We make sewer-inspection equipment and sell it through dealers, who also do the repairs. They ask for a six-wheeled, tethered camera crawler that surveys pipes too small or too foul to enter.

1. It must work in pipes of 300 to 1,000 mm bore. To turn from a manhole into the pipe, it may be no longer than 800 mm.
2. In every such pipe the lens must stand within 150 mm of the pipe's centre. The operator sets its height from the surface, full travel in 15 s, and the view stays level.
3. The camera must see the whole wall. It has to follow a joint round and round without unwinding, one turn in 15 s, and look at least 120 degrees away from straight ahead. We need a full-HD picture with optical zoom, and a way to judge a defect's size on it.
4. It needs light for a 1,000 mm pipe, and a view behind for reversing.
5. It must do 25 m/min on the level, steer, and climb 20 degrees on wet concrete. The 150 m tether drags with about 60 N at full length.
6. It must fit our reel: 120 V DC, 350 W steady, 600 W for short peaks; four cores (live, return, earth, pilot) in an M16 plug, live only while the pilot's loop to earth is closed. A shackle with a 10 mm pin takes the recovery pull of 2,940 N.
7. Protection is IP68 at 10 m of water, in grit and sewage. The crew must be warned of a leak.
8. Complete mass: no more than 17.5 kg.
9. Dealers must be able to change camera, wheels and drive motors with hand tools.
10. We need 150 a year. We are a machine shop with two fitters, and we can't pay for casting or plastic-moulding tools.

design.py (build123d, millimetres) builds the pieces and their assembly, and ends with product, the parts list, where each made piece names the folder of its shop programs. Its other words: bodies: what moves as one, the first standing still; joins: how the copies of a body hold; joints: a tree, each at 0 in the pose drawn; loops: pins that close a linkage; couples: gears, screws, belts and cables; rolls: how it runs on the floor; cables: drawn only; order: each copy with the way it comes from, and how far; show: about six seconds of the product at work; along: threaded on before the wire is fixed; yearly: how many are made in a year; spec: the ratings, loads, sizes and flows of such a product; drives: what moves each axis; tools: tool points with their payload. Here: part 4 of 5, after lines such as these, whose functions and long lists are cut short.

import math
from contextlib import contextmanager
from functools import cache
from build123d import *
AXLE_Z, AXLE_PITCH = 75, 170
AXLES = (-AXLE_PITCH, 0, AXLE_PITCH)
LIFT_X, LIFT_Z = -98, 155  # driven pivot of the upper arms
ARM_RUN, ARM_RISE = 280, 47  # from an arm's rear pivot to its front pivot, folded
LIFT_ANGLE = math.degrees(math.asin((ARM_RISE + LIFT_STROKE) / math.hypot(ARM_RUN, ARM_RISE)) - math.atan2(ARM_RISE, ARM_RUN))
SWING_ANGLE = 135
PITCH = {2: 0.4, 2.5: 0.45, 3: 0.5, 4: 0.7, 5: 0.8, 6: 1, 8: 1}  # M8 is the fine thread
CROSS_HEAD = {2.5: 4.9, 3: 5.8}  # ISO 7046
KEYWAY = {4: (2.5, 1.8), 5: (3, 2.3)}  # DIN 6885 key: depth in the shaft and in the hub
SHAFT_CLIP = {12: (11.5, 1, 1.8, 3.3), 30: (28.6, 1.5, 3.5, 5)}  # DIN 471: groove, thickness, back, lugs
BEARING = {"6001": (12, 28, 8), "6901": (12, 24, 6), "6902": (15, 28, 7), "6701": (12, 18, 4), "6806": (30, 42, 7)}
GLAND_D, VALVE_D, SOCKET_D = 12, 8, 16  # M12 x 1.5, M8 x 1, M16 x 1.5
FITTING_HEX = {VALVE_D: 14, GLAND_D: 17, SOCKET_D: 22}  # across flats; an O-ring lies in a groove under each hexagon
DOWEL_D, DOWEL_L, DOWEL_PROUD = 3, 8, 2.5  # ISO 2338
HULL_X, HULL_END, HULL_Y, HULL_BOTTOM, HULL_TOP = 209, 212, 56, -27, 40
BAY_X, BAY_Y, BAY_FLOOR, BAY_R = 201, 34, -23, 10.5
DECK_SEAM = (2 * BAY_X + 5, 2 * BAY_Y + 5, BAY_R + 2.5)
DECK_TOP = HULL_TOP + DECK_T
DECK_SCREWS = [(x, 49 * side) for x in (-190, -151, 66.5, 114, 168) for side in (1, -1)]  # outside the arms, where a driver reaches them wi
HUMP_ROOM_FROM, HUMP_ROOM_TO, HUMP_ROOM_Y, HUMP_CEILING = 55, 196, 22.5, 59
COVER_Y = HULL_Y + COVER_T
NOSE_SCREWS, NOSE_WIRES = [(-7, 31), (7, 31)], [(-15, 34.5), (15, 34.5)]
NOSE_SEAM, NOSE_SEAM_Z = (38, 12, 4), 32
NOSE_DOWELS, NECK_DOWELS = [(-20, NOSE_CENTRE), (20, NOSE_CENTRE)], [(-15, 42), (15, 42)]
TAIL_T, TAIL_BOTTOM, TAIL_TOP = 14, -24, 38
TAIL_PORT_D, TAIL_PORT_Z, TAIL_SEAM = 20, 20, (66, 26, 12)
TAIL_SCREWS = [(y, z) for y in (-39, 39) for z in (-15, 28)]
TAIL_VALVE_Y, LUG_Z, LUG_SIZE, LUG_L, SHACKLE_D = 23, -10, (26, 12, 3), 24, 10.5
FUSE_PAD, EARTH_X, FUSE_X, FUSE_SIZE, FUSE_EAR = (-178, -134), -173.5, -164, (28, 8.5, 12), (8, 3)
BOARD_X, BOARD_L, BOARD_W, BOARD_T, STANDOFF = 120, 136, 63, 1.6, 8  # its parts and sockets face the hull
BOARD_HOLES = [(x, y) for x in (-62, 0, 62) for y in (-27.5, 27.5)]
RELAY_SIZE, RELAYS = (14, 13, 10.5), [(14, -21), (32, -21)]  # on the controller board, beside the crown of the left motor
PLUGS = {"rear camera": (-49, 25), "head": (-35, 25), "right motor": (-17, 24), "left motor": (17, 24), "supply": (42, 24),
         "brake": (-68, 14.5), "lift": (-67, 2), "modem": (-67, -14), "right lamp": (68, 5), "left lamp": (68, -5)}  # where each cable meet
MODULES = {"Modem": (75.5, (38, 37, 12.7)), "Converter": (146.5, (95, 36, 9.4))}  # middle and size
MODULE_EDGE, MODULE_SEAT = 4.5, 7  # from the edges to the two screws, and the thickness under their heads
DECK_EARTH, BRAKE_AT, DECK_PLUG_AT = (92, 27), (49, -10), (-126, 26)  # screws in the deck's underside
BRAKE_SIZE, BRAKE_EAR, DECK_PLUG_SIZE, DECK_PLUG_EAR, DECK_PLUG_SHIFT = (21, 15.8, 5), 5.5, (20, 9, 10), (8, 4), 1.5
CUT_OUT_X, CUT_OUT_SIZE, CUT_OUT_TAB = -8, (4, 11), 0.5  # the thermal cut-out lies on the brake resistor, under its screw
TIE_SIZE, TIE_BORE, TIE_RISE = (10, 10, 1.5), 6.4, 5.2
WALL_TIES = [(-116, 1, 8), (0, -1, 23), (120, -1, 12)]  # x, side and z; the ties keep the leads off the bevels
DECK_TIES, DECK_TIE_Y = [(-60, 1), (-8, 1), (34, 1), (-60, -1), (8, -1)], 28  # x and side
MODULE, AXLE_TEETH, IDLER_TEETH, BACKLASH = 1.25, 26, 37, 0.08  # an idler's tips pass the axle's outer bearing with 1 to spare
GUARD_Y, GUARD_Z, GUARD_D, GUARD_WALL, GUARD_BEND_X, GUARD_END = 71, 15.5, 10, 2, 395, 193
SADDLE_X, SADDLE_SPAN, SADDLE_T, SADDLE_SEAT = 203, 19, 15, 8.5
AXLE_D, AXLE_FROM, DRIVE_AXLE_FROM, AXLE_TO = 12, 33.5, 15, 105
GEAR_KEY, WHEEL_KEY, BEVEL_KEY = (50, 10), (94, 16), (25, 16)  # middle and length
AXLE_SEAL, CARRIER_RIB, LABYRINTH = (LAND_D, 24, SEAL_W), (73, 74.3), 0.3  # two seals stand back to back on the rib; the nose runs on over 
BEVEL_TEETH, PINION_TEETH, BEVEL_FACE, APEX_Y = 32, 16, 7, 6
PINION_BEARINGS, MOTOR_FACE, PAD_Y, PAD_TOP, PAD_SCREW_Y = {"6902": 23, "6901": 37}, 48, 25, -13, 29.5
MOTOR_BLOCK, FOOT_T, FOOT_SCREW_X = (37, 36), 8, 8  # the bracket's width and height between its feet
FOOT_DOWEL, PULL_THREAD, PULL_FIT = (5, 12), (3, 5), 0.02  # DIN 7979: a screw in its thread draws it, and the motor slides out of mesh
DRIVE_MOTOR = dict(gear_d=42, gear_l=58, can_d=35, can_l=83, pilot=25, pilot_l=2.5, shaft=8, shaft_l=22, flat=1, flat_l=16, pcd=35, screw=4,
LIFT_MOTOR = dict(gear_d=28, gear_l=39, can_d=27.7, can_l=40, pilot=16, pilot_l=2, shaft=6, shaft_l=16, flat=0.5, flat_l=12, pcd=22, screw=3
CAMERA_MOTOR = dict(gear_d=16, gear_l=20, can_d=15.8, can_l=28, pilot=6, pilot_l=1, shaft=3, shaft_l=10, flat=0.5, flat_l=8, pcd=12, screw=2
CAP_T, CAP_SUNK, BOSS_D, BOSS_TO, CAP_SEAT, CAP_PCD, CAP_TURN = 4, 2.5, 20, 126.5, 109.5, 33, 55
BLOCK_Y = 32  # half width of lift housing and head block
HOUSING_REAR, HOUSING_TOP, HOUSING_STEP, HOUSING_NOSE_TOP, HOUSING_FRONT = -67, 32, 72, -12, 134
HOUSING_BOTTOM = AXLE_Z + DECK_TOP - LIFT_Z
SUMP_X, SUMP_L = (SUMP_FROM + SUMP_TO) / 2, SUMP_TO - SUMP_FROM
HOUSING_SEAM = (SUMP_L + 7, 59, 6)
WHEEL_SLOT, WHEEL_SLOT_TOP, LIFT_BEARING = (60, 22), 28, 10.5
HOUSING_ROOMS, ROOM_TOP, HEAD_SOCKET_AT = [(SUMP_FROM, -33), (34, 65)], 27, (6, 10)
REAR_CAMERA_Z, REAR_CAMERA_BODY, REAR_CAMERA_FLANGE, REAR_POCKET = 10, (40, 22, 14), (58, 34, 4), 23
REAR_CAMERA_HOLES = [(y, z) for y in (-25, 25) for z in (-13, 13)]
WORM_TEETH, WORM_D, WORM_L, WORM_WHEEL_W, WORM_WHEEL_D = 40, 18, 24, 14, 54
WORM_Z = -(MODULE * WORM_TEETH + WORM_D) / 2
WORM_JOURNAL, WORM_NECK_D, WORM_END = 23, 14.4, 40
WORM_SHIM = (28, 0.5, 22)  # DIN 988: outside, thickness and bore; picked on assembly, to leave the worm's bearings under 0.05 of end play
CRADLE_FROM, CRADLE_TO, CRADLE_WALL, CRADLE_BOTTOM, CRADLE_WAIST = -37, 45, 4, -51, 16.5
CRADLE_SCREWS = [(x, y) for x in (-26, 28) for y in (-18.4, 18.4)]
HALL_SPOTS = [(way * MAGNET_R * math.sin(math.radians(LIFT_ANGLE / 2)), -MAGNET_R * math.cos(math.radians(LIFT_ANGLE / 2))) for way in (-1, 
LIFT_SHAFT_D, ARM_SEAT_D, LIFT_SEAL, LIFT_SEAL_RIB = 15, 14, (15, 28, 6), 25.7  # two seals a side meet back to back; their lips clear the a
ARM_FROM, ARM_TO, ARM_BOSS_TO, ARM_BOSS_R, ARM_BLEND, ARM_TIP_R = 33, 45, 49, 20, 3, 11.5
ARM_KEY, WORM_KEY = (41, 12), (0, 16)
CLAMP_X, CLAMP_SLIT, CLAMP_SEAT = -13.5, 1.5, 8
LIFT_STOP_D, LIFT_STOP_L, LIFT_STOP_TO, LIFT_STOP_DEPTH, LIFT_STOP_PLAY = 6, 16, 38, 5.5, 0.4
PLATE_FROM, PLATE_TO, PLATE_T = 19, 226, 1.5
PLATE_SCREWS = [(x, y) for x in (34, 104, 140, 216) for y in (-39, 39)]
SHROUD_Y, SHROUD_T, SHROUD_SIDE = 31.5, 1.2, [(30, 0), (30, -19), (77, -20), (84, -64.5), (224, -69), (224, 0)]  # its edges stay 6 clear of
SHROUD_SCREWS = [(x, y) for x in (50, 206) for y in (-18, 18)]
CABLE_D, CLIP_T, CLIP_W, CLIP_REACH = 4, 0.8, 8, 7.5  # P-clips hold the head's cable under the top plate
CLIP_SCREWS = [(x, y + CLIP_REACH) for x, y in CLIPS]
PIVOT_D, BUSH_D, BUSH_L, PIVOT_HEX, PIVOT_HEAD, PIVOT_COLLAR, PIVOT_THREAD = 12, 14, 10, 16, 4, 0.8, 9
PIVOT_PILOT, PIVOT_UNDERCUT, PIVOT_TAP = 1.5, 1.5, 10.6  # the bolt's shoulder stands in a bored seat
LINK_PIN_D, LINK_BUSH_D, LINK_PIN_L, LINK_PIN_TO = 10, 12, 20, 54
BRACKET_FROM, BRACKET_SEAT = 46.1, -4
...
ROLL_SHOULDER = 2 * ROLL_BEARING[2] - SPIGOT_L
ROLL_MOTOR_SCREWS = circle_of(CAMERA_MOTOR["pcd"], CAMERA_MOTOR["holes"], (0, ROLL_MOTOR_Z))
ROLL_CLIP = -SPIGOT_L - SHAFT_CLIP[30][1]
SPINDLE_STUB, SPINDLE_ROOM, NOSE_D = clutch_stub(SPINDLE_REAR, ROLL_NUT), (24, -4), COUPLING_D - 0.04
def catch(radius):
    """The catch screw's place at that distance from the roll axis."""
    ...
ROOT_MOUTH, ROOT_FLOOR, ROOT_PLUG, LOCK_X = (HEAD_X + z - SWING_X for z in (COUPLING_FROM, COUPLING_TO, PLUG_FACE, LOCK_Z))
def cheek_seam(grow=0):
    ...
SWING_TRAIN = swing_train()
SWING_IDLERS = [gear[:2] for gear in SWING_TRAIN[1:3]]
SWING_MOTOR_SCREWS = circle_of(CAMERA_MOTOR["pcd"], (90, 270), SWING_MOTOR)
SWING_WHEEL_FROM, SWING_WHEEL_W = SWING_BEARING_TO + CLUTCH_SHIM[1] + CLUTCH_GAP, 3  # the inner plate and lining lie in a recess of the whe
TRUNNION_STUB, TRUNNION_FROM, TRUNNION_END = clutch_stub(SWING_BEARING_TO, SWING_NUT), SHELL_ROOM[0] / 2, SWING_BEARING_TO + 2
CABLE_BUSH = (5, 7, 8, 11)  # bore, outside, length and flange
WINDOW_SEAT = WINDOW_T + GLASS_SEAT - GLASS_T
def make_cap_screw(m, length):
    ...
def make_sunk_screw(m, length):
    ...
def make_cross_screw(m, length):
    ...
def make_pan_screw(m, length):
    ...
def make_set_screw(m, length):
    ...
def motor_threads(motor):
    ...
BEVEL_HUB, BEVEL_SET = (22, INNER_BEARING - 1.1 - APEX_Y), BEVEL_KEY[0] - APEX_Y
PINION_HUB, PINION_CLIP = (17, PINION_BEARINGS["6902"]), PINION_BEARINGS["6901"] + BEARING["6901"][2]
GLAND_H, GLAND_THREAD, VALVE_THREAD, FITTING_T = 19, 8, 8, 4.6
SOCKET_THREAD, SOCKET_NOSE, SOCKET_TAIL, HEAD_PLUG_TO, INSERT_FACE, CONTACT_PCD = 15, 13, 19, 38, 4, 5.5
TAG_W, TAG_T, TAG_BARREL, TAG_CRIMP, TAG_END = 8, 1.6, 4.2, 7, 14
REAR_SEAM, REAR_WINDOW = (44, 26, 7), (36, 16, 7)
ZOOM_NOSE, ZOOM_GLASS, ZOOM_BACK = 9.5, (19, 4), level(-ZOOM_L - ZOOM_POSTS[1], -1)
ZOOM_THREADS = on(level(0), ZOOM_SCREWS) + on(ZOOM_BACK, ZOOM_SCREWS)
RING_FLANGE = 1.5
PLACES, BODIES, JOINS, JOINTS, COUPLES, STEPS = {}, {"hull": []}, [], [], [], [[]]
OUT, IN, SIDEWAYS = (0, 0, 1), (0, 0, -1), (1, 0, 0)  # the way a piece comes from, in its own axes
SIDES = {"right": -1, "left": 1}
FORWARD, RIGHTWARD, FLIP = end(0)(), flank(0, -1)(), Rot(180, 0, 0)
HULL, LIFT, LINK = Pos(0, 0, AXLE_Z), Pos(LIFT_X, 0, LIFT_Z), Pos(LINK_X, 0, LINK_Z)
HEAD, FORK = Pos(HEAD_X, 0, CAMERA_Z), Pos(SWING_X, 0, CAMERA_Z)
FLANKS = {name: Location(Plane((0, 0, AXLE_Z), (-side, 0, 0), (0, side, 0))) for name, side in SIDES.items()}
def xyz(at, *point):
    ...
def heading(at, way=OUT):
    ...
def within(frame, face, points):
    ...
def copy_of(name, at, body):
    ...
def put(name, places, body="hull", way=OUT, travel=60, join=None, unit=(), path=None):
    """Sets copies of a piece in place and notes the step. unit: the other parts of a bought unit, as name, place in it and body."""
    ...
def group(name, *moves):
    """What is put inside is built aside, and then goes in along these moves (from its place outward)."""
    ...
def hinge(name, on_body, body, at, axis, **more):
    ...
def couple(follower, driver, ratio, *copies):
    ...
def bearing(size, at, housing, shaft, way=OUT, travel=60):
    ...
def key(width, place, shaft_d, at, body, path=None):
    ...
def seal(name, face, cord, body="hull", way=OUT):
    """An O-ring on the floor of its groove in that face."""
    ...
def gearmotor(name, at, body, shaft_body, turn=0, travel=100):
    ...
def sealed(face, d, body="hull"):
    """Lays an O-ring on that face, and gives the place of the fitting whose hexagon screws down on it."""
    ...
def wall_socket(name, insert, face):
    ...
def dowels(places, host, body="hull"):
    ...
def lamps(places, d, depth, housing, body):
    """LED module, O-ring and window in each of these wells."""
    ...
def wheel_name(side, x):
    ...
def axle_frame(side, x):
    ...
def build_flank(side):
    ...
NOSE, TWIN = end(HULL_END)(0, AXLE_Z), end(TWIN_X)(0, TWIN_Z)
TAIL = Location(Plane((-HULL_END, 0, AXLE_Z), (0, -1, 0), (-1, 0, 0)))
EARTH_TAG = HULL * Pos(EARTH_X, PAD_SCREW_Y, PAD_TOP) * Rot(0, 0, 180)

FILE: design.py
def build_ends():
    dowels(within(HULL, end(HULL_END), NOSE_DOWELS), "Hull-1")
    with group("nose lamp", (60, 0, 0)):
        lamp = put("Twin lamp", TWIN)
        lamps(within(TWIN, level(TWIN_T), [(-TWIN_Y, 0), (TWIN_Y, 0)]), TWIN_D, TWIN_DEPTH, lamp, "hull")
        put("Twin bezel", TWIN * Pos(0, 0, TWIN_T))
        put("Bezel screw", within(TWIN, level(TWIN_T + BEZEL_T), TWIN_SCREWS))
        with group("nose plate", (-60, 0, 0)):
            dowels(within(NOSE, level(NECK_L), NECK_DOWELS), put("Nose plate", NOSE))
            for face in (level(0, -1), level(NECK_L)):
                seal("Nose ring", NOSE * face(0, NOSE_SEAM_Z), 1)
    put("Nose screw", within(HULL, end(BAY_X, -1), NOSE_SCREWS), path=[[-55, 0, 0], [0, 0, 40]])
    with group("tail", (-60, 0, 0)):
        outside = level(TAIL_T)
        put("Tail plate", TAIL)
        seal("Tail ring", TAIL * level(0, -1)(0, TAIL_PORT_Z), 1.5)
        wall_socket("Tether socket", "Socket insert", TAIL * outside(0, TAIL_PORT_Z))
        put("Fill valve", sealed(TAIL * outside(TAIL_VALVE_Y, TAIL_PORT_Z), VALVE_D))
        put("Relief valve", sealed(TAIL * outside(-TAIL_VALVE_Y, TAIL_PORT_Z), VALVE_D))
    put("Tail screw", within(TAIL, level(TAIL_T - 5.5), TAIL_SCREWS))
    fuse, earth = HULL * Pos(FUSE_X, PAD_SCREW_Y, PAD_TOP), EARTH_TAG
    for name, at in (("Fuse holder", fuse), ("Earth tag", earth), ("Earth washer", earth * Pos(0, 0, TAG_T))):
        put(name, at, path=[[0, 0, 1], [0, -8, 0], [0, 0, 70]])
    put("Fuse holder screw", fuse * Pos(0, 0, FUSE_EAR[1]), travel=80)
    put("Earth screw", earth * Pos(0, 0, TAG_T + 0.5), travel=80)


def build_wheel_drives():
    for side, outward in SIDES.items():
        at, body = axle_frame(side, 0), wheel_name(side, 0)
        key(4, BEVEL_KEY, AXLE_D, at, body)
        put("Bevel wheel", at * Pos(0, 0, APEX_Y), body, path=[[0, -outward * 22, 0], [0, 0, 80]])
        put("Bevel set screw", at * end(AXLE_D / 2 - KEYWAY[4][0] + 4 + 3)(0, APEX_Y + BEVEL_SET), body)
    for number, (side, outward) in enumerate(SIDES.items(), 1):
        body, bracket = f"{side} motor", HULL * Rot(0, 0, 90 - 90 * outward)
        apex = Location(Plane((0, outward * APEX_Y, AXLE_Z), (0, 0, 1), (outward, 0, 0)))
        hinge(body, "hull", body, apex * Pos(0, 0, MOTOR_FACE), (1, 0, 0))
        with group(body, (outward * 7.5, 0, 0), (0, 0, 80)):
            block = put("Motor bracket", bracket)
            with group(f"{side} pinion", (-outward * 50, 0, 0)):
                pinion = put("Bevel pinion", apex, body)
                bearing("6902", apex * Pos(0, 0, PINION_BEARINGS["6902"]), "hull", body)
            bearing("6901", apex * Pos(0, 0, PINION_BEARINGS["6901"]), "hull", body)
            put("Circlip 12", apex * Pos(0, 0, PINION_CLIP), body)
            gearmotor("Drive motor", apex * Pos(0, 0, MOTOR_FACE) * FLIP, "hull", body)
            put("Motor screw", within(bracket, end(MOTOR_FACE - PAD_L, -1), DRIVE_MOTOR_SCREWS))
        put("Foot dowel", within(bracket, level(PAD_TOP + FOOT_T - FOOT_DOWEL[1]), FOOT_DOWELS), travel=80, join=(block, "press"))
        put("Bracket screw", within(bracket, level(PAD_TOP + FOOT_T), FOOT_SCREWS), travel=80)
        couple(body, wheel_name(side, 0), -BEVEL_TEETH / PINION_TEETH, pinion, f"Bevel wheel-{number}")


SHAFT, WORM = LIFT * RIGHTWARD, Location(Plane((LIFT_X, 0, LIFT_Z + WORM_Z), (0, 0, 1), (1, 0, 0)))
SHAFT_ENDS = [LIFT * flank(0, side)() for side in SIDES.values()]
CONTROLLER = HULL * level(HULL_TOP - STANDOFF, -1)(BOARD_X, 0)
HEAD_SOCKET, REAR_CAMERA = LIFT * end(HOUSING_STEP)(*HEAD_SOCKET_AT), LIFT * end(HOUSING_REAR, -1)(0, REAR_CAMERA_Z)
UNDER_DECK = level(HULL_TOP, -1)
DECK_TAG = HULL * UNDER_DECK(*DECK_EARTH) * Rot(0, 0, 180)


def build_lift_drive():
    arms = "upper arms"
    put("Lift housing", LIFT)
    put("Lift stop pin", [LIFT * lift_stop(LIFT_STOP_TO - LIFT_STOP_L, side) for side in SIDES.values()], join=("Lift housing-1", "press"))
    with group("worm wheel", (0, 0, -70)):
        wheel = put("Worm wheel", SHAFT, arms)
        put("Magnet", SHAFT * level(-WORM_WHEEL_W / 2)(*HALL_SPOTS[0]), arms, IN, join=(wheel, "glue"))
    with group("lift shaft", (0, -90, 0)):
        put("Lift shaft", SHAFT, arms)
        key(5, WORM_KEY, LIFT_SHAFT_D, SHAFT, arms)
    for at in SHAFT_ENDS:
        bearing("6902", at * Pos(0, 0, LIFT_BEARING), "hull", arms)
        put("Bore circlip", at * Pos(0, 0, LIFT_CLIP))
        for turn in (FLIP, Location()):
            put("Lift seal", at * Pos(0, 0, LIFT_SEAL_RIB) * turn, way=heading(turn), join=("Lift housing-1", "press"))
    with group("worm drive", (0, 0, -50)):
        carrier = put("Worm carrier", LIFT)
        gearmotor("Lift motor", WORM * Pos(0, 0, CRADLE_TO) * Rot(0, 180, 0), "hull", "worm")
        put("Lift motor screw", within(LIFT, end(CRADLE_TO - CRADLE_WALL, -1), LIFT_MOTOR_SCREWS), travel=100)
        put("Bore circlip", WORM * Pos(0, 0, WORM_CLIP), way=IN, travel=90)
        put("Worm shim", WORM * Pos(0, 0, WORM_THRUST), way=IN, travel=90)
        with group("worm", (-90, 0, 0)):
            worm = put("Worm", WORM, "worm")
            bearing("6001", WORM * Pos(0, 0, WORM_JOURNAL), "hull", "worm")
            bearing("6001", WORM * Pos(0, 0, -WORM_THRUST), "hull", "worm", IN)
        put("Worm shim", WORM * Pos(0, 0, -WORM_CLIP), way=IN)
        put("Bore circlip", WORM * Pos(0, 0, -WORM_GROOVE), way=IN)
        put("Hall switch", within(LIFT, flank(HALL_FROM, 1), HALL_SPOTS), join=(carrier, "glue"))
    put("Worm carrier screw", within(LIFT, level(CRADLE_BOTTOM, -1), CRADLE_SCREWS))
    wall_socket("Head socket", "Head socket insert", HEAD_SOCKET)
    with group("rear camera", (-40, 0, 0)):
        put("Rear camera", REAR_CAMERA, unit=[("Rear window", Pos(0, 0, REAR_CAMERA_FLANGE[2] - GLASS_T), "hull")])
        seal("Rear camera ring", REAR_CAMERA * FLIP, 1)
    put("Rear camera screw", within(REAR_CAMERA, level(REAR_CAMERA_FLANGE[2]), REAR_CAMERA_HOLES))
    seal("Housing ring", LIFT * level(HOUSING_BOTTOM, -1)(SUMP_X, 0), 1.5)
    hinge("lift", "hull", arms, LIFT, (0, -1, 0), range=[0, round(LIFT_ANGLE, 1)])
    hinge("worm", "hull", "worm", WORM, (1, 0, 0))
    couple("worm", "lift", -WORM_TEETH, worm, wheel)


def build_deck():
    for x, side, z in WALL_TIES:
        put("Cable tie", HULL * flank(side * BAY_Y, -side)(x, z), join=("Hull-1", "glue"), path=[[0, -side, 0], [0, 0, 50]])
    seal("Deck ring", HULL * Pos(0, 0, HULL_TOP), 2)
    with group("deck", (0, 0, 60)):
        put("Deck", HULL)
        with group("lift drive", (0, 0, 60)):
            build_lift_drive()
        put("Housing screw", within(HULL, UNDER_DECK, DECK_HOUSING_SCREWS))
        for name, (x, _) in MODULES.items():
            put(name, HULL * level(HUMP_CEILING, -1)(x, 0))
        put("Module screw", within(HULL, level(HUMP_CEILING - MODULE_SEAT, -1), MODULE_SCREWS))
        for name, z in (("Brake resistor", 0), ("Brake cut-out", BRAKE_SIZE[2]), ("Ear screw", BRAKE_SIZE[2] + CUT_OUT_TAB)):
            put(name, HULL * UNDER_DECK(*BRAKE_AT) * Pos(0, 0, z))
        for name, z in (("Deck plug", 0), ("Deck plug screw", DECK_PLUG_EAR[1])):
            put(name, HULL * UNDER_DECK(*DECK_PLUG_AT) * Pos(0, 0, z))
        put("Cable tie", [HULL * UNDER_DECK(x, side * DECK_TIE_Y) for x, side in DECK_TIES], join=("Deck-1", "glue"))
        for name, z in (("Earth tag", 0), ("Earth washer", TAG_T), ("Earth screw", TAG_T + 0.5)):
            put(name, DECK_TAG * Pos(0, 0, z))
        put("Standoff", within(HULL, UNDER_DECK, STANDOFFS))
        put("Controller board", CONTROLLER)
        put("Drive relay", within(CONTROLLER, level(BOARD_T), RELAYS), join=("Controller board-1", "glue"))  # soldered
        put("Board screw", within(CONTROLLER, level(BOARD_T), BOARD_HOLES))
    put("Deck screw", within(HULL, level(DECK_TOP), DECK_SCREWS), travel=90)


CRESCENT, HEAD_GLAND = HEAD * end(CRESCENT_X)(), HEAD * end(HEAD_REAR, -1)(0, HEAD_GLAND_Z)
HEAD_CARD, ROLL = HEAD * Pos(HEAD_ROOM_X, 0, HEAD_BOARD_Z), HEAD * FORWARD


def clutch(gear, at, seat, way, width, body):
    """From that seat on the shaft: spring, plate, lining, a gear of that width between the linings, lining, plate and nut."""
    face = lambda z: at * level(seat + way * (CLUTCH_GAP + z), way)()
    put("Clutch spring", face(DISC_SPRING[2] - CLUTCH_GAP) * FLIP, body, IN)
    put("Clutch plate", face(0), body)
    put("Clutch lining", face(CLUTCH_T), body)
    wheel = put(gear, at, body, (0, 0, way))
    put("Clutch lining", face(CLUTCH_SIDE + width), body)
    put("Clutch plate", face(CLUTCH_SIDE + width + LINING_T), body)
    put("Clutch nut", face(2 * CLUTCH_SIDE + width), body)
    return wheel

def build_roll_unit():
    turn = in_mesh([(0, 0, ROLL_TEETH), (0, ROLL_MOTOR_Z, SMALL_TEETH)], 0)[1]
    motor = ROLL * Pos(0, ROLL_MOTOR_Z)
    spindle = put("Spindle", ROLL, "fork")
    put("Home magnet", ROLL * Pos(*HOME_MAGNET, SPINDLE_REAR), "fork", IN, join=(spindle, "glue"))
    put("Spindle ring", ROLL * Pos(0, 0, sum(PLUG_RING) / 2), "fork")
    with group("collar", (-50, 0, 0)):
        collar = put("Collar", ROLL, "head")
        put("Roll seal", ROLL * Pos(0, 0, BARREL_TO) * FLIP, "head", IN, join=(collar, "press"))
        for z in (ROLL_SHOULDER - ROLL_BEARING[2], -SPIGOT_L):
            bearing("6806", ROLL * Pos(0, 0, z), "head", "fork", IN)
    put("Circlip 30", ROLL * Pos(0, 0, ROLL_CLIP), "fork", IN)
    wheel = clutch("Roll gear", ROLL, SPINDLE_REAR, -1, ROLL_GEAR_TO - ROLL_GEAR_FROM, "fork")
    with group("roll drive", (-50, 0, 0)):
        cup = put("Motor cup", ROLL, "head")
        put("Hall switch", ROLL * Pos(*HOME_SWITCH, HOME_FACE - HALL_L), "head", IN, join=(cup, "glue"))
        gearmotor("Camera motor", motor * Pos(0, 0, CUP_REAR), "head", "roll pinion", turn)
        put("Roll motor screw", within(ROLL, level(CUP_FLOOR), ROLL_MOTOR_SCREWS), "head")
        pinion = put("Roll pinion", motor * Rot(0, 0, turn), "roll pinion", join=("Camera motor shaft-1", "glue"))
        put("Slip ring", ROLL * Pos(0, 0, CUP_REAR), "head", IN, unit=[("Slip ring rotor", Location(), "fork")])
        put("Slip ring screw", within(ROLL, level(CUP_REAR - RING_FLANGE, -1), SLIP_RING_SCREWS), "head")
    put("Cup screw", within(ROLL, level(CUP_REAR, -1), CUP_SCREWS), "head", travel=80)
    JOINS.append(["Slip ring rotor-1", spindle, "glue"])  # a bead of silicone, which can be cut for service
    put("Camera plug", ROLL * Pos(0, 0, PLUG_FLOOR - CONTACT_SEAT), "fork", join=(spindle, "glue"))  # once the rotor's leads, which come out here, are on it
    hinge("camera roll", "head", "fork", ROLL, (1, 0, 0))
    hinge("roll pinion", "head", "roll pinion", motor * Pos(0, 0, CUP_FLOOR), (1, 0, 0))
    couple("roll pinion", "camera roll", -ROLL_TEETH / SMALL_TEETH, pinion, wheel)


def build_crescent():
    lamp = put("Crescent", CRESCENT, "head")
    for size in (20, 25):
        lamps([CRESCENT * Pos(y, z) for y, z, d in ALL_SPOTS if d == size], size, SPOT_DEPTH, lamp, "head")
    put("Lamp grommet", HEAD * level(DUCT_Z - DUCT_W / 2, -1)(LAMP_PORT_X, 0), "head", join=(lamp, "press"))
    JOINS.append([potting := copy_of("Potting", CRESCENT, "head"), lamp, "glue"])
    STEPS[-1].append({"put": [potting], "in_place": "poured"})
    put("Right bezel", CRESCENT, "head")
    put("Left bezel", CRESCENT, "head")
    put("Bezel screw", within(CRESCENT, level(BEZEL_T), ALL_BEZEL_SCREWS), "head")


def build_head():
    """On the bench. The cover comes last: every lead hangs out of the block far enough to be plugged into the board on it."""
    dowels([ROLL * Pos(*FLANGE_DOWEL)], put("Head block", HEAD, "head"), "head")
    put("Cable gland", sealed(HEAD_GLAND, GLAND_D, "head"), "head", unit=[("Gland seal", Pos(0, 0, FITTING_T), "head")])
    put("Fill valve", sealed(HEAD * end(HEAD_REAR, -1)(HEAD_VALVE_Y, HEAD_VALVE_Z), VALVE_D, "head"), "head")
    put("Relief valve", sealed(HEAD * end(HEAD_REAR, -1)(-HEAD_VALVE_Y, HEAD_VALVE_Z), VALVE_D, "head"), "head")
    seal("Flange ring", ROLL, 1, "head")
    with group("roll unit", (90, 0, 0)):
        build_roll_unit()
    put("Flange screw", within(ROLL, level(FLANGE_T), FLANGE_SCREWS), "head")
    seal("Lamp port ring", HEAD * Pos(LAMP_PORT_X, 0, HEAD_TOP), 1.5, "head")
    with group("crescent", (0, 0, 120)):
        build_crescent()
    put("Crescent screw", within(HEAD, level(HEAD_TOP + CRESCENT_FOOT), CRESCENT_SCREWS), "head")
    seal("Head ring", HEAD * level(HEAD_BOTTOM, -1)(HEAD_ROOM_X, 0), 1.5, "head")
    with group("head cover", (0, 0, -40)):
        put("Head cover", HEAD, "head")
        put("Head board", HEAD_CARD, "head")
        put("Head board screw", within(HEAD_CARD, level(BOARD_T), HEAD_BOARD_HOLES), "head")
    put("Head cover screw", within(HEAD, level(HEAD_BOTTOM - HEAD_COVER_T, -1), HEAD_COVER_SCREWS), "head")


def build_lift():
    arms = "upper arms"
    for (side, outward), at in zip(SIDES.items(), SHAFT_ENDS):
        link, name = f"{side} lower arm", side.capitalize()
        with group(link, (0, outward * 60, 0)):
            arm = put(f"{name} lower arm", LINK, link)
            put("Link bush", LINK * flank(outward * ARM_TO, outward)(), link, join=(arm, "press"))
            put("Bush", LINK * flank(outward * ARM_FROM, -outward)(ARM_RUN, ARM_RISE), link, join=(arm, "press"))
        with group(f"{side} bracket", (0, outward * 60, 0)):
            bracket = put(f"{name} bracket", LINK)
            put("Link pin", LINK * flank(outward * LINK_PIN_TO, -outward)(), join=(bracket, "press"))
        put("Through screw", within(LINK, level(BRACKET_SEAT), [(x, outward * BRACKET_Y) for x in THROUGH_SCREWS]), travel=90)
        put("Pivot bracket screw", LINK * Pos(BRACKET_SCREW, outward * BRACKET_Y, BRACKET_SEAT), travel=90)
        put("Thrust washer", at * Pos(0, 0, BLOCK_Y + 0.05), arms)
        key(5, ARM_KEY, ARM_SEAT_D, at, arms)
        with group(f"{side} upper arm", (0, outward * 60, 0)):
            arm = put(f"{name} upper arm", LIFT, arms, join=("Lift shaft-1", "clamp"))
            put("Bush", LIFT * flank(outward * ARM_FROM, -outward)(ARM_RUN, ARM_RISE), arms, join=(arm, "press"))
        put("Clamp screw", LIFT * Pos(CLAMP_X, outward * ARM_KEY[0], CLAMP_SEAT), arms)
        hinge(f"{side} link pivot", "hull", link, LINK * Pos(0, outward * ARM_KEY[0], 0), (0, -1, 0), range=[0, round(LIFT_ANGLE) + 1])  # the loop moves it with the lift
    with group("head", (120, 0, 0)):
        build_head()
    put("Pivot bolt", [at for side in SIDES.values() for at in within(HEAD, flank(side * PIVOT_SEAT, side), HEAD_PIVOTS)], "head")
    put("Head plug", HEAD_SOCKET, travel=20)
    with group("top plate", (0, 0, 90)):  # the cable is clipped in at its marks with the plate held on edge beside the arms
        put("Top plate", LIFT * ARM_BACK, arms)
        put("Cable shroud", LIFT * ARM_BACK, arms, IN)
        put("Plate screw", within(LIFT * ARM_BACK, level(PLATE_T), SHROUD_SCREWS + CLIP_SCREWS), arms)
        put("Cable clip", within(LIFT * ARM_BACK, level(-SHROUD_T, -1), CLIP_SCREWS), arms, travel=80)
        for screws, z in ((SHROUD_SCREWS, -SHROUD_T), (CLIP_SCREWS, -SHROUD_T - 2 * CLIP_T)):
            put("Shroud nut", within(LIFT * ARM_BACK, level(z, -1), screws), arms, travel=80)
    put("Plate screw", within(LIFT * ARM_BACK, level(PLATE_T), PLATE_SCREWS), arms)
    hinge("head pivot", arms, "head", LIFT * Pos(ARM_RUN, 0, ARM_RISE), (0, 1, 0), range=[0, round(LIFT_ANGLE) + 1])


LENS = FORK * FORWARD
CHEEKS = {side: FORK * flank(0, outward)() for side, outward in SIDES.items()}
ZOOM = LENS * Pos(0, 0, LENS_FLOOR - MOUNT_T)
LENS_CARD = ZOOM * ZOOM_BACK()
LOCK_HEAD = (NOSE_D - DIMPLE_D) / 2 + LOCK_DRAW + 0.2 + LOCK_L  # a lock screw's outer end, with its cone on the dimple's flank


def build_lens_housing():
    body, front = "lens housing", level(LENS_FRONT)
    housing = put("Lens housing", LENS, body)
    lamps(within(LENS, front, LIGHTS), LIGHT_D, LENS_FRONT - LIGHT_FLOOR, housing, body)
    put("Laser", within(LENS, level(LIGHT_FLOOR), LASERS), body, join=(housing, "glue"))
    put("Lens window ring", LENS * Pos(0, 0, LENS_FRONT - (WINDOW_SEAT + WINDOW_T) / 2), body)
    with group("window", (60, 0, 0)):  # the foil is bonded to the glass, with 1 of air behind it
        window = put("Lens window", LENS * Pos(0, 0, LENS_FRONT - WINDOW_T), body)
        put("Demister", LENS * Pos(0, 0, LENS_FRONT - WINDOW_T - DEMISTER_T), body, IN, join=(window, "glue"))
    put("Face plate", LENS * front(), body)
    put("Face screw", within(LENS, level(LENS_FRONT + FACE_T), FACE_SCREWS), body)
    with group("zoom", (-60, 0, 0)):
        put("Zoom block", ZOOM, body, unit=[("Zoom lens", Pos(0, 0, ZOOM_GLASS[1]), body)])
        JOINS.append(["Zoom lens-1", "Zoom block-1", "glue"])  # by the block's maker
        put("Zoom mount", ZOOM, body)
        put("Zoom screw", within(LENS, level(LENS_FLOOR), ZOOM_SCREWS), body)
    put("Mount screw", within(ZOOM, level(0, -1), MOUNT_SCREWS), body, travel=80)
    put("Lens board", LENS_CARD, body)
    put("Zoom screw", within(LENS_CARD, level(BOARD_T), LENS_BOARD_HOLES), body)
    seal("Lens housing ring", LENS * level(LENS_SPLIT, -1)(), 1, body)
    with group("rear shell", (-80, 0, 0)):
        shell = put("Rear shell", LENS, body)
        for name, at in zip(("Drive trunnion", "Cable trunnion"), CHEEKS.values()):
            put(name, at, body, join=(shell, "press"))  # bedded in retaining compound, which also seals the seat
        put("Cable bush", CHEEKS["left"] * Pos(0, 0, TRUNNION_END), body, join=("Cable trunnion-1", "press"))
        put("Magnet", CHEEKS["left"] * Pos(*SWING_HOME, LENS_SIZE[0] / 2 - MAGNET_T), body, join=(shell, "glue"))
        put("Swing pin", CHEEKS["left"] * Pos(-STOP_R, 0, STOP_PIN_TO - SWING_PIN_L), body, join=(shell, "press"))
    put("Shell screw", within(LENS, level(SHELL_SEAT, -1), SHELL_SCREWS), body, travel=80)


def build_camera():
    """Each lead is plugged in under the left cheek's cover before that goes on."""
    right, left, turns = CHEEKS["right"], CHEEKS["left"], in_mesh(SWING_TRAIN, 0)
    gears = [right * Pos(x, z) * Rot(0, 0, turn) for (x, z, _), turn in zip(SWING_TRAIN, turns)]
    root = put("Fork root", FORK, "fork")
    put("Camera socket", ROLL * Pos(0, 0, PLUG_FACE), "fork", IN, join=(root, "glue"))
    dowels([FORK * end(ROOT_PLUG, -1)(*COUPLING_DOWEL)], root, "fork")
    for at in CHEEKS.values():
        dowels(within(at, level(ROOT_Y), CHEEK_DOWELS), root, "fork")
        seal("Root ring", at * Pos(ROOT_ROOM_X, 0, ROOT_Y), 1, "fork")
    with group("cable cheek", (0, 70, 0)):
        cable_cheek = put("Cable cheek", left, "fork")
        put("Swing seal", left * Pos(0, 0, CHEEK_BOSS_FROM), "fork", IN, join=(cable_cheek, "press"))
    put("Swing home switch", left * Pos(*SWING_HOME, CHEEK_TO - SWING_SWITCH[2]), "fork", join=(cable_cheek, "glue"))
    with group("lens housing", (0, -90, 0)):
        build_lens_housing()
    with group("drive cheek", (0, -70, 0)):
        cheek = put("Drive cheek", right, "fork")
        put("Swing seal", right * Pos(0, 0, CHEEK_BOSS_FROM), "fork", IN, join=(cheek, "press"))
        put("Swing idler pin", within(right, level(SWING_PIN_FROM), SWING_IDLERS), "fork", join=(cheek, "press"))
        gearmotor("Camera motor", right * level(ROOT_Y)(*SWING_MOTOR) * Rot(0, 0, 90), "fork", "swing pinion", turns[3] - 90)
        put("Swing motor screw", within(right, level(CHEEK_TO), SWING_MOTOR_SCREWS), "fork")
    for at in CHEEKS.values():
        bearing("6701", at * Pos(0, 0, SWING_BEARING), "fork", "lens housing")
    put("Circlip 12", left * Pos(0, 0, SWING_BEARING_TO), "lens housing")
    for lead, at in FORK_PLUGS.items():
        put("Wide fork plug" if lead == "lens" else "Fork plug", FORK * flank(CHEEK_TO, 1)(*at), "fork", join=(cable_cheek, "glue"))  # with a dab of silicone
    put("Clutch shim", right * Pos(0, 0, SWING_BEARING_TO), "lens housing")
    driver, driving = "swing", clutch("Swing gear", gears[0], SWING_BEARING_TO + CLUTCH_SHIM[1], 1, SWING_WHEEL_W - CLUTCH_SIDE, "lens housing")
    hinge("swing", "fork", "lens housing", FORK, (0, -1, 0), range=[-SWING_ANGLE, SWING_ANGLE])
    for k, body in enumerate(("swing idler 1", "swing idler 2", "swing pinion"), 1):
        gear = put("Swing idler", gears[k], body) if k < 3 else put("Swing pinion", gears[k], body, join=("Camera motor shaft-2", "glue"))
        hinge(body, "fork", body, gears[k] * Pos(0, 0, CHEEK_TO), (0, -1, 0))
        couple(body, driver, -SWING_TRAIN[k - 1][2] / SWING_TRAIN[k][2], gear, driving)
        driver, driving = body, gear
    for at in CHEEKS.values():
        seal("Cheek ring", at * Pos(0, 0, CHEEK_TO), 1, "fork")
        put("Cheek cover", at, "fork")
        for name, (points, seat) in CHEEK_SCREWS.items():
            put(f"Cheek {name} screw", within(at, level(seat), both(points)), "fork")


def build_guard():
    put("Guard", HULL * Pos(GUARD_BEND_X, 0, GUARD_Z), way=SIDEWAYS)
    for side, outward in SIDES.items():
        at = FLANKS[side] * Pos(-outward * SADDLE_X, GUARD_Z, COVER_Y)
        put("Guard saddle", at)
        put("Saddle screw", within(at, level(SADDLE_SEAT), both([(0, SADDLE_SPAN / 2)])))
        put("Guard set screw", at * Pos(0, 0, GUARD_D + 5))


def build_wheel(side, x):
    at, body = axle_frame(side, x), wheel_name(side, x)
    key(4, WHEEL_KEY, AXLE_D, at, body, [heading(at, (3, 0, 0)), heading(at, (0, 0, 30))])
    with group(body, (0, SIDES[side] * 50, 0)):
        core = put("Wheel core", at, body)
        put("Tyre", at, body, join=(core, "overmould"))
        put("Hub cap", at, body)
        put("Cap screw", within(at, level(CAP_FACE), CAP_SCREWS), body)
        put("Small cap screw", within(at, level(CAP_FACE - CAP_SUNK), CAP_SMALL_SCREWS), body)
    put("Wheel screw", at * Pos(0, 0, CAP_SEAT), body)


def build():
    put("Hull", HULL)
    for side in SIDES:
        build_flank(side)
    build_ends()
    build_wheel_drives()
    build_deck()
    build_lift()
    with group("camera", (60, 0, 0)):
        build_camera()
    put("Camera lock screw", [ROLL * flank(way * LOCK_HEAD, way)(0, LOCK_Z) for way in (1, -1)], "fork")
    put("Catch screw", ROLL * catch(CATCH_SEAT), "fork")
    build_guard()
    for side in SIDES:
        for x in AXLES:
            build_wheel(side, x)


build()


# ================================================================ the list of pieces
# Every screw but the earth screws goes in with medium thread locker, as do the clutch nuts; the three that the crew undoes to take the camera off have a polyamide locking patch instead.
SCREWS = {
    "Cover screw": ("ISO4762", 4, 12), "Saddle screw": ("ISO4762", 4, 25), "Carrier screw": ("ISO4762", 3, 10), "Nose screw": ("ISO4762", 4, 50),
    "Tail screw": ("ISO4762", 5, 16), "Motor screw": ("ISO4762", 4, 30), "Bracket screw": ("ISO4762", 4, 16), "Bevel set screw": ("ISO4026", 3, 3),
    "Guard set screw": ("ISO4026", 5, 5), "Cap screw": ("ISO4762", 4, 10), "Small cap screw": ("ISO4762", 3, 8), "Wheel screw": ("ISO4762", 5, 12),
    "Deck screw": ("ISO10642", 4, 12), "Housing screw": ("ISO4762", 3, 10), "Module screw": ("ISO4762", 3, 12), "Board screw": ("ISO7045", 3, 6),
    "Lift motor screw": ("ISO4762", 3, 8), "Worm carrier screw": ("ISO4762", 4, 45), "Rear camera screw": ("ISO4762", 3, 10),
    "Pivot bracket screw": ("ISO4762", 4, 12), "Clamp screw": ("ISO4762", 4, 20), "Plate screw": ("ISO7046", 2.5, 8), "Head cover screw": ("ISO10642", 3, 8),
    "Head board screw": ("ISO7045", 2.5, 6), "Crescent screw": ("ISO4762", 4, 16), "Bezel screw": ("ISO7046", 3, 8), "Flange screw": ("ISO7046", 3, 10),
    "Cup screw": ("ISO4762", 2.5, 20), "Roll motor screw": ("ISO10642", 2, 6), "Slip ring screw": ("ISO4762", 2, 4),
    "Swing motor screw": ("ISO10642", 2, 8), "Cheek rear screw": ("ISO4762", 3, 16), "Cheek edge screw": ("ISO4762", 3, 12), "Cheek front screw": ("ISO4762", 3, 8),
    "Shell screw": ("ISO4762", 2.5, 12), "Face screw": ("ISO7046", 2.5, 10), "Zoom screw": ("ISO4762", 2, 5), "Mount screw": ("ISO4762", 2.5, 6),
    "Fuse holder screw": ("ISO4762", 3, 8), "Earth screw": ("ISO4762", 4, 8), "Ear screw": ("ISO4762", 3, 10), "Through screw": ("ISO4762", 4, 20),
    "Deck plug screw": ("ISO4762", 3, 8),
}
SCREW_SHAPES = {"ISO4762": make_cap_screw, "ISO10642": make_sunk_screw, "ISO7046": make_cross_screw, "ISO7045": make_pan_screw, "ISO4026": make_set_screw}


def screw(name):
    standard, m, length = SCREWS[name]
    return SCREW_SHAPES[standard](m, length)


def placed(name, piece):
    return [at * piece for at in PLACES[name]]


def thread(male, d, at, length, pitch=None):
    """A thread that runs along -z of that place."""
    return {"male": male, "d": d, "pitch": pitch or PITCH[d], "from": xyz(at), "to": xyz(at, 0, 0, -length)}


def made(material, finish, *names, **more):
    return {name: {"folder": name.lower().replace(" ", "_"), "material": material, "finish": finish, **more} for name in names}


def bought(name, material, finish, grams, **more):
    return {"bought": name, "material": material, "finish": finish, "grams": grams, **more}


def bought_screw(standard, m, length):
    if standard != "ISO7046":
        return {"bought": f"{standard} M{m}x{length}", "finish": "stainless steel"}
    head = (CROSS_HEAD[m] - m) / 2
    return bought(f"countersunk cross recess screw ISO 7046 M{m} x {length}, stainless A4", "stainless steel 316", "stainless steel", round(0.007 * m * m * length, 2),
                  threads=[thread(True, m, Pos(0, 0, -head), length - head)])


def bought_motor(name, title, motor, grams):
    threads = [thread(False, motor["screw"], Pos(x, y), depth) for x, y, depth in motor_threads(motor)]
    return {name: bought(title, "steel", "steel", round(0.96 * grams), threads=threads), name + " shaft": {"bought": title, "material": "steel", "finish": "bright steel"}}


def laid_ring(outline, sizes, cord):
    length = outline(*sizes).face().outer_wire().length
    return bought(f"O-ring {round(length / math.pi - cord)} x {cord}, NBR 70, laid in its groove", "rubber NBR", "black rubber", round(length * cord**2 / 1000, 2))


def lamp_pieces(d, volts, watts):
    title = f"LED module {d} mm with reflector and current regulator, white, {volts} V {watts} W"
    return {f"LED board {d}": bought(title, "aluminium", "#f0e9b8 plastic", round(d * d / 300, 1)), f"Reflector {d}": bought(title, "aluminium", "chrome", round(d * d / 150, 1)),
            f"Window ring {d}": {"bought": f"ORING {d}x1.5"}, f"Window {d}": bought(f"toughened glass disc {d + 3.3} x {GLASS_T}", "glass", "clear", round((d + 3.3) ** 2 / 255, 1))}


SEALED = "ball bearing {}-2RS, {} x {} x {}, stainless"
BEVELS = f"straight bevel gear, module {MODULE}, {{}} teeth, ratio 2, hardened steel"
NEEDLES, GLAND = "drawn cup needle bearing HK0810, 8 x 12 x 10", "cable gland M12 x 1.5 for 4 mm cable, nickel-plated brass, IP68"
SOCKET = "waterproof tether inlet M16 x 1.5, 4 male pins, 250 V, 10 A, IP68, leading earth pin bonded to the shell, lagging pilot pin"
WALL_SOCKET, ZOOM_BLOCK = "waterproof panel socket M16 x 1.5, 8 pins, 60 V, 3 A, IP68", "zoom camera block 1080p, 10x, 12 V 3 W"
SOCKET_THREADS = [thread(True, SOCKET_D, Location(), SOCKET_THREAD, 1.5), thread(True, SOCKET_D, Pos(0, 0, SOCKET_NOSE), SOCKET_NOSE - FITTING_T, 1)]
REAR_VIEW, SLIP_RING = "sealed rear camera module 720p with two 10 W LEDs, 24 V 22 W", "capsule slip ring 12.5 mm, 12 ways, 2 A"
PIECES = {
    **made("aluminium 6061-T6", "black anodised", "Hull", "Deck", "Lift housing", "Head cover", "Drive cheek", "Cable cheek", "Cheek cover", "Rear shell"),
    **made("aluminium 6061-T6", "black anodised", "Head block",
           threads=[thread(False, 8, at, PIVOT_TAP) for side in (1, -1) for at in on(flank(side * PIVOT_SEAT, side), HEAD_PIVOTS)]),
    **made("aluminium 6061-T6", "anodised aluminium", "Side cover", "Nose plate", "Tail plate", "Guard saddle", "Twin lamp", "Twin bezel", "Right upper arm", "Left upper arm",
           "Right lower arm", "Left lower arm", "Right bracket", "Left bracket", "Crescent", "Right bezel", "Left bezel", "Collar", "Fork root", "Lens housing", "Face plate",
           "Seal carrier", "Wheel core", "Hub cap"),
    **made("aluminium 6061-T6", "anodised aluminium", "Spindle", threads=[thread(True, CLUTCH_BORE, level(SPINDLE_STUB[-1][1], -1)(), CLUTCH_THREAD, CLUTCH_PITCH)]),
    **made("aluminium 6061-T6", "aluminium", "Motor bracket", "Worm carrier", "Motor cup"),
    **made("stainless steel 316", "stainless steel", "Guard", "Clutch plate"),
    **made("stainless steel 420", "stainless steel", "Axle", "Drive axle", "Lift shaft", "Cable trunnion"),
    **made("stainless steel 420", "stainless steel", "Drive trunnion", threads=[thread(True, CLUTCH_BORE, level(TRUNNION_STUB[-1][1])(), CLUTCH_THREAD, CLUTCH_PITCH)]),
    **made("stainless steel 316", "stainless steel", "Pivot bolt", threads=[thread(True, 8, Pos(0, 0, -PIVOT_UNDERCUT), PIVOT_THREAD - PIVOT_UNDERCUT)]),
    **made("case-hardening steel 16MnCr5", "steel", "Axle gear", "Idler"),
    **made("brass C360", "brass", "Roll gear", "Roll pinion", "Swing gear", "Swing idler", "Swing pinion"),
    **made("rubber NBR", "black rubber", "Tyre"),
    **made("aluminium 5052-H32", "dark grey anodised", "Top plate"),
    **made("aluminium 5052-H32", "black anodised", "Cable shroud"),
    **made("aluminium 5052-H32", "aluminium", "Zoom mount"),
    **made("FR4", "green plastic", "Controller board", "Head board", "Lens board"),
    **bought_motor("Drive motor", "planetary gear motor 42 mm, 24 V, 90 W, 136 rpm, 5 N m, encoder", DRIVE_MOTOR, 820),
    **bought_motor("Lift motor", "planetary gear motor 28 mm, 24 V, 23 rpm, 1.2 N m, encoder", LIFT_MOTOR, 220),
    **bought_motor("Camera motor", "planetary gear motor 16 mm, 24 V, 13 rpm, 0.3 N m, encoder", CAMERA_MOTOR, 48),
    "Bevel wheel": bought(BEVELS.format(BEVEL_TEETH), "hardened steel", "steel", 75, threads=[thread(False, 3, end(BEVEL_HUB[0] / 2)(0, BEVEL_SET), 3.2)]),
    "Bevel pinion": bought(BEVELS.format(PINION_TEETH) + ", long hub, D bore", "hardened steel", "steel", 30),
    "Worm": bought(f"worm shaft, module {MODULE}, 1 start, right hand, D bore, case-hardened and ground", "hardened steel", "ground steel", 92),
    "Worm shim": bought("shim ring DIN 988, {2} x {0} x {1}".format(*WORM_SHIM), "spring steel", "bright steel", 0.9),
    "Worm wheel": bought(f"throated worm wheel, module {MODULE}, {WORM_TEETH} teeth, right hand, bronze CuSn12Ni", "phosphor bronze", "bronze", 234),
    **{f"Bearing {size} {ring} ring": {"bought": f"BEARING {size}"} for size in ("6001", "6901", "6902") for ring in ("outer", "inner")},
    **{f"Bearing {size} {ring} ring": bought(SEALED.format(size, *BEARING[size]), "bearing steel", "ground steel", grams)
       for size, ring, grams in (("6701", "outer", 2), ("6701", "inner", 1.1), ("6806", "outer", 15), ("6806", "inner", 10))},
    "Needle cup": bought(NEEDLES, "case-hardened sheet steel", "bright steel", 1.65),
    "Needles": bought(NEEDLES, "bearing steel 100Cr6", "bright steel", 1.35),

    "Bush": bought("flanged plain bush 12 x 14 x 10, flange 20, plastic", "acetal (POM)", "dark grey plastic", 0.83),
    "Link bush": bought("flanged plain bush 10 x 12 x 10, flange 18, plastic", "acetal (POM)", "dark grey plastic", 0.71),
    "Cable bush": bought("flanged plain bush {} x {} x {}, flange {}, plastic".format(*CABLE_BUSH), "acetal (POM)", "dark grey plastic", 0.28),
    "Thrust washer": bought("thrust washer 15.2 x 34 x 0.9, plastic", "acetal (POM)", "dark grey plastic", 0.9),
    "Idler pin": bought("hardened dowel pin 8 m6 x 24, steel, ISO 8734", "hardened steel", "ground steel", 9.47),
    "Link pin": {"bought": f"ISO2338 {LINK_PIN_D}x{LINK_PIN_L}", "finish": "stainless steel"},
    "Lift stop pin": {"bought": f"ISO2338 {LIFT_STOP_D}x{LIFT_STOP_L}", "finish": "stainless steel"},
    "Dowel": {"bought": f"ISO2338 {DOWEL_D}x{DOWEL_L}", "finish": "stainless steel"},
    "Foot dowel": bought("pull dowel DIN 7979 D, {} m6 x {}, with inside thread M3 and vent flat, hardened steel".format(*FOOT_DOWEL), "hardened steel", "ground steel", 1.5),
    "Clutch spring": bought("disc spring DIN 2093 B, 20 x 10.2 x 0.8, 748 N", "spring steel 51CrV4", "blackened steel", 1.46, flexible=True),
    "Clutch shim": bought("shim ring 10 x 14 x 0.2", "spring steel", "bright steel", 0.12),
    "Clutch lining": bought("friction washer 10.1 x 20 x 0.5, carbon lining for running in oil or grease", "carbon friction lining", "black plastic", 0.17),
    "Clutch nut": bought("thin hexagon nut M10 x 0.75, 14 across flats, 3 thick, brass", "brass", "nickel", 2.3,
                         threads=[thread(False, CLUTCH_BORE, Pos(0, 0, CLUTCH_NUT[1]), CLUTCH_NUT[1], CLUTCH_PITCH)]),
    "Camera lock screw": bought(f"set screw with cone point ISO 4027 M4 x {LOCK_L}, stainless A4, with locking patch DIN 267-28", "stainless steel 316", "stainless steel", 0.5,
                                threads=[thread(True, 4, Location(), LOCK_L - 1.8)]),
    "Catch screw": bought(f"socket head cap screw ISO 4762 M3 x {CATCH_L}, stainless A4, with locking patch DIN 267-28", "stainless steel 316", "stainless steel", 0.8,
                          threads=[thread(True, 3, Location(), CATCH_L)]),
    "Swing pin": {"bought": f"ISO2338 {SWING_PIN_D}x{SWING_PIN_L}", "finish": "stainless steel"},
    "Swing idler pin": {"bought": f"ISO2338 {SWING_PIN_D}x{SWING_IDLER_PIN_L}", "finish": "stainless steel"},
    **{f"Key {w}x{length}": bought(f"parallel key DIN6885 A {w} x {w} x {length}, steel C45", "steel C45", "bright steel", round(w * w * length / 135, 1))
       for w, length in ((4, 10), (5, 16))},
    **{f"Key {w}x{length}": bought(f"parallel key DIN6885 A {w} x {w} x {length}, stainless A4", "stainless steel 316", "stainless steel", round(w * w * length / 135, 1))
       for w, length in ((4, 16), (5, 12))},  # those of wheels and arms lie outside the seals
    **{f"Circlip {d}": bought(f"shaft circlip DIN 471 {d} x {t}, groove {groove_d} x {t + 0.1}", "spring steel", "blackened steel", round(d * t * back / 44, 2), flexible=True)
       for d, (groove_d, t, back, _) in SHAFT_CLIP.items()},
    "Bore circlip": bought("bore circlip DIN 472 28 x 1.2, groove 29.4 x 1.3", "spring steel", "blackened steel", 1.78, flexible=True),
    **{name: bought("rotary shaft seal {} x {} x {}, pressure type for 10 bar, stainless spring, nbr".format(*size), "rubber NBR", "black rubber", grams)
       for name, size, grams in (("Axle seal", AXLE_SEAL, 3.6), ("Lift seal", LIFT_SEAL, 4.8))},
    **{name: bought("rotary shaft seal {} x {} x {}, two sprung lips, pressure type for 5 bar, stainless springs, nbr".format(*size), "rubber NBR", "black rubber", grams)
       for name, size, grams in (("Roll seal", ROLL_SEAL, 10), ("Swing seal", SWING_SEAL, 1.2))},
    **{name: {"bought": f"ORING {size}"} for name, size in (("Carrier ring", "30x1.5"), ("Spindle ring", "35.5x1.5"), ("Flange ring", "56.5x1"),
                                                            ("Lamp port ring", "8x1.5"), ("Lens window ring", "40.5x1.5"))},
    **{name: laid_ring(*ring) for name, ring in {
        "Deck ring": (oblong, DECK_SEAM, 2), "Gear room ring": (gear_seam, (), 1.5), "Nose ring": (oblong, NOSE_SEAM, 1), "Tail ring": (oblong, TAIL_SEAM, 1.5),
        "Housing ring": (oblong, HOUSING_SEAM, 1.5), "Rear camera ring": (oblong, REAR_SEAM, 1), "Head ring": (oblong, HEAD_SEAM, 1.5), "Root ring": (oblong, ROOT_SEAM, 1),
        "Cheek ring": (cheek_seam, (), 1), "Lens housing ring": (oblong, LENS_SEAM, 1)}.items()},
    **{f"Sealing ring {d}": {"bought": f"ORING {d}x1.5"} for d in FITTING_HEX},
    "Lamp grommet": bought("wire seal for four 1 mm leads in a 4.1 mm hole, 9 long, silicone", "silicone", "black rubber", 0.12),
    "Potting": bought("epoxy potting compound, black", "epoxy", "black plastic", 3.9),
    **lamp_pieces(10, 12, 1), **lamp_pieces(20, 24, 5), **lamp_pieces(25, 24, 6), **lamp_pieces(33, 24, 24),
    "Lens window": bought("toughened glass disc 43.8 x 3", "glass", "clear", 11.3),
    "Demister": bought("demister ring 40 x 34, self-adhesive polyimide foil, 12 V 1 W", "polyimide", "#c8781e plastic", 0.1),
    "Laser": bought("sealed laser dot module 6 mm, 3.3 V, 1 mW", "brass", "brass", 1.5),
    "Zoom block": bought(ZOOM_BLOCK, "PC", "black plastic", 96, threads=[thread(False, 2, at, 4.6) for at in ZOOM_THREADS]),
    "Zoom lens": bought(ZOOM_BLOCK, "glass", "#2a3040 plastic", 3),
    "Rear camera": bought(REAR_VIEW, "aluminium", "anodised aluminium", 42),
    "Rear window": bought(REAR_VIEW, "glass", "clear", 2.6),
    "Slip ring": bought(SLIP_RING, "PBT", "black plastic", 8),
    "Slip ring rotor": bought(SLIP_RING, "PBT", "black plastic", 2),
    "Hall switch": bought("Hall switch, 3 mm barrel, 3 to 24 V", "stainless steel", "stainless steel", 0.4),
    "Swing home switch": bought("Hall switch, flat TO-92, 3 to 24 V", "epoxy", "black plastic", 0.1),
    "Camera plug": bought("spring pin connector, 12 ways, 2 A", "PPS", "black plastic", 1.8),
    "Camera socket": bought("pad connector for spring pins, 12 ways, 2 A", "PPS", "black plastic", 1.4),
    "Fork plug": bought("keyed in-line connector pair, 1.25 mm pitch, 6 ways, 1 A", "PA6", "white plastic", 0.4),
    "Wide fork plug": bought("keyed in-line connector pair, 1.25 mm pitch, 7 ways, 1 A", "PA6", "white plastic", 0.45),
    "Deck plug": bought("keyed latching connector pair with mounting ear, 3 ways, 250 V, 9 A", "PA6", "black plastic", 4),
    "Brake resistor": bought("power resistor TO-247, 2.7 ohm, 100 W, insulated back", "epoxy", "black plastic", 6),
    "Brake cut-out": bought("thermal fuse in a mounting clip, 121 C, 15 A, insulated", "copper", "tin", 1.6),
    "Drive relay": bought("printed-circuit relay 14 x 13 x 10.5, 24 V coil, changeover contact 20 A", "PBT", "black plastic", 5),
    "Cable tie": bought("cable tie 2.5 mm in a bonded mount 10 x 10", "PA6", "white plastic", 0.25),
    "Cable clip": bought("P-clip for 4 mm cable, 8 wide, M2.5, black nylon", "PA6", "black plastic", 0.25),
    "Shroud nut": {"bought": "ISO10511 M2.5", "finish": "stainless steel"},
    "Magnet": {"bought": "MAGNET 3x2"},
    "Home magnet": {"bought": "MAGNET 2x1"},
    "Converter": bought("DC/DC converter for chassis mounting, 120 V to 24 V, 600 W, isolated, with input choke and blocking diode", "aluminium", "black plastic", 114),
    "Modem": bought("power-line modem and video encoder module with isolating line coupler, 12 V 4 W", "aluminium", "aluminium", 50),
    "Tether socket": bought(SOCKET, "brass", "nickel", 28, threads=SOCKET_THREADS[:1]),  # its nose takes the tether's plug
    "Head socket": bought(WALL_SOCKET, "brass", "nickel", 28, threads=SOCKET_THREADS),
    "Head socket insert": bought(WALL_SOCKET, "PA6", "black plastic", 3.3),
    "Head plug": bought("waterproof cable plug with nut M16 x 1, 8 pins, 60 V, 3 A, IP68", "brass", "nickel", 25,
                        threads=[thread(False, SOCKET_D, Pos(0, 0, SOCKET_NOSE), SOCKET_NOSE - FITTING_T - 0.9, 1)]),
    "Socket insert": bought(SOCKET, "PA6", "black plastic", 3.3),
    "Cable gland": bought(GLAND, "brass", "nickel", 21, threads=[thread(True, GLAND_D, Location(), GLAND_THREAD, 1.5)]),
    "Gland seal": bought(GLAND, "rubber", "black rubber", 0.6),
    "Fill valve": bought("fill valve M8 x 1 with cap and 1 mm throttle", "brass", "nickel", 14, threads=[thread(True, VALVE_D, Location(), VALVE_THREAD)]),
    "Relief valve": bought("relief valve M8 x 1, 3 mm bore, opens at 1.5 bar", "brass", "nickel", 12, threads=[thread(True, VALVE_D, Location(), VALVE_THREAD)]),
    "Fuse holder": bought("enclosed fuse holder with fuse 5 x 20, T 6.3 A, 250 V DC", "PA6", "black plastic", 4.5),
    "Earth tag": bought("bare ring terminal 2.5 mm2, M4", "copper", "tin", 1.2),
    "Earth washer": {"bought": "DIN137 M4", "finish": "stainless steel"},
    "Standoff": bought("male-female hexagon standoff M3 x 8 + 6, 5.5 across flats, brass", "brass", "brass", 1.8,
                       threads=[thread(True, 3, Pos(0, 0, -0.75), 5.25), thread(False, 3, Pos(0, 0, STANDOFF), 6)]),
    **{name: bought_screw(*sizes) for name, sizes in SCREWS.items()},
}


# ================================================================ wiring
# Rails: the tether's four cores bring 120 V DC, its return, earth and a pilot; the emergency stop on the reel cuts the 120 V, and with it every drive.
#   120 V, 2.9 A (4.8 A peak)   socket -> fuse, T 6.3 A -> deck plug -> converter, in double-insulated leads along the left wall
#   commands and video          ride on the 120 V and its return: the modem's coupler is wired to both at the deck plug, ahead of the converter's choke
#   pilot                       the shortest pin, wired to the hull's earth screw; the reel switches the 120 V on only while that loop is closed
#   earth                       socket and its shell, and so the tail plate; a screw of its own on a bare pad of the hull, and one on the deck, which carries the converter
#   24 V, 25 A                  converter -> 2.5 mm2 and XT60 -> controller board; 13 A at rated load, 21 A with every drive at its peak and every lamp lit;
#                               the controller holds it to 11 A, and to 16 A for short peaks, and dims the nose lamp first
#                               fuses on the board: head 2.5 A, each nose lamp 1.5 A, rear camera 1.5 A
#                               above 26.8 V a comparator switches the brake resistor on, which takes 9.9 A from motors that brake or are dragged;
#                               it has a reference of its own on the 24 V, and a thermal cut-out on the resistor is in series with it
#   12 V, 1.5 A                 step-down on controller and head board: modem; lens board, zoom block, lens lights and demister
#   3.3 V                       a regulator on each board: encoders, Hall switches, processors, lasers, inclination sensor, a 30 bar pressure sensor each in hull and head;
#                               what leaves the controller for encoders and Hall switches has a fuse of 0.25 A
# Loads and their cables:
#   wheel motors, 3.8 A               two half bridges each on the controller, which reads their current and holds it to 7.5 A; two leads of 0.8 mm2 and an encoder cable each;
#                                     a relay each on the board takes one lead off its bridge and joins it to the other when the 24 V falls below 18 V or the commands stop
#   lift motor, 0.3 A (0.55 A peak)   full bridge on the controller; six cores with its encoder; a Hall switch warns 5 degrees before each end
#   nose lamps, 2 x 24 W              dimmed on the controller; a pair of leads each through the nose plate
#   rear camera, 22 W                 24 V, the signal that dims its LEDs, and video, which is passed on to the modem
#   head, 2 A                         24 V, bus and video, through the head socket on the lift housing
#   roll and swing motors, 0.06 A     a full bridge each on the head board, whose sense resistor limits it to 0.09 A; six cores each, and a Hall switch each for the zero;
#                                     the swing's go through the slip ring, the camera plug and a plug under the left cheek's cover
#   crescent lamps, 2 x 16 W          dimmed on the head board; one pair of leads runs along the three modules of each wing
#   lens board, 0.7 A                 six cores from a plug under the left cheek's cover, through the trunnion; it feeds the zoom block and switches lights, lasers and demister
# The controller dims the lamps when the hull passes 50 C.
# The lamps' heat leaves through their blocks; that of the nose lamp goes on through the nose plate, which lies in thermal paste, into the hull.
# No axis has a brake: the worm holds the lift, and the gearheads hold the camera until its clutches slip.
def cable(d, *runs, finish="black rubber", bend=3.1):
    """Each run is a body, a frame and corners in that frame; the cable rounds each corner with a radius of so many diameters."""
    points = [(body, Vector(xyz(frame, *point))) for body, frame, *more in runs for point in more]
    ways = [(b - a).normalized() for (_, a), (_, b) in zip(points, points[1:])]
    through = [(*points[0], ways[0])]
    for (body, corner), before, after in zip(points[1:], ways, ways[1:]):
        half = math.radians(before.get_angle(after)) / 2
        reach, middle = bend * d * math.tan(half), corner + (after - before) * (bend * d * math.tan(half / 2) / (2 * math.cos(half)))
        arc = [(body, corner - before * reach, before), (body, middle, (before + after).normalized()), (body, corner + after * reach, after)]
        through += arc if half > 0.4 else arc[::2] if half > 0.05 else arc[1:2]
    return {"d": d, "finish": finish, "through": [[body, [round(v, 2) for v in point], [round(v, 3) for v in way]] for body, point, way in [*through, (*points[-1], ways[-1])]]}


def leads(*runs, apart=(0, 0.55, 0), d=1, signal=False):
    """A red and a black lead side by side; a sensor has a white one between them."""
    return [cable(d, *[(body, Pos(*[way * v for v in apart]) * frame, *points) for body, frame, *points in runs], finish=f"{colour} plastic")
            for way, colour in [(1, "red"), (-1, "black")] + [(0, "white")] * signal]


def plug(name, height, *before):
    """The run that ends at a plug under the controller; the points before it are counted from the plug."""
    return "hull", Pos(xyz(CONTROLLER, *PLUGS[name], BOARD_T + height)), *before, (0, 0, 0)


def head_plug(name, height, *before):
    return "head", HEAD_CARD * Pos(*HEAD_PLUGS[name], BOARD_T + height), *before, (0, 0, 0)


def lens_plug(name, *before):
    return "lens housing", Pos(xyz(LENS_CARD, *LENS_PLUGS[name], BOARD_T + 1.5)), *before, (0, 0, 0)


def fork_plug(name, way, *points):
    """The points are counted from the front (1) or rear (-1) end of a plug under the left cheek's cover."""
    x, z = FORK_PLUGS[name]
    return "fork", FORK * Pos(x + way * FORK_PLUG[0] / 2, CHEEK_TO + FORK_PLUG[2] - 1, z), *points


def deck_plug(core, fixed, *points):
    """The points are counted from a core's way up into the plug, or out of the front of its socket on the deck."""
    (x, y), (length, _, height), (across, up) = DECK_PLUG_AT, DECK_PLUG_SIZE, BUNDLE[core]
    front = x + DECK_PLUG_EAR[0] / 2 + length
    at = Pos(front, DECK_TIE_Y + across, HULL_TOP - TIE_RISE + up) if fixed else Pos(front - length / 2 - up, y + DECK_PLUG_SHIFT + across, HULL_TOP - height)
    return "hull", HULL * at, *points


def tied(number, along=0):
    """The middle of a tie on the hull's wall, or a point so far ahead of it."""
    x, side, z = WALL_TIES[number]
    return x + along, side * (BAY_Y - TIE_RISE), z
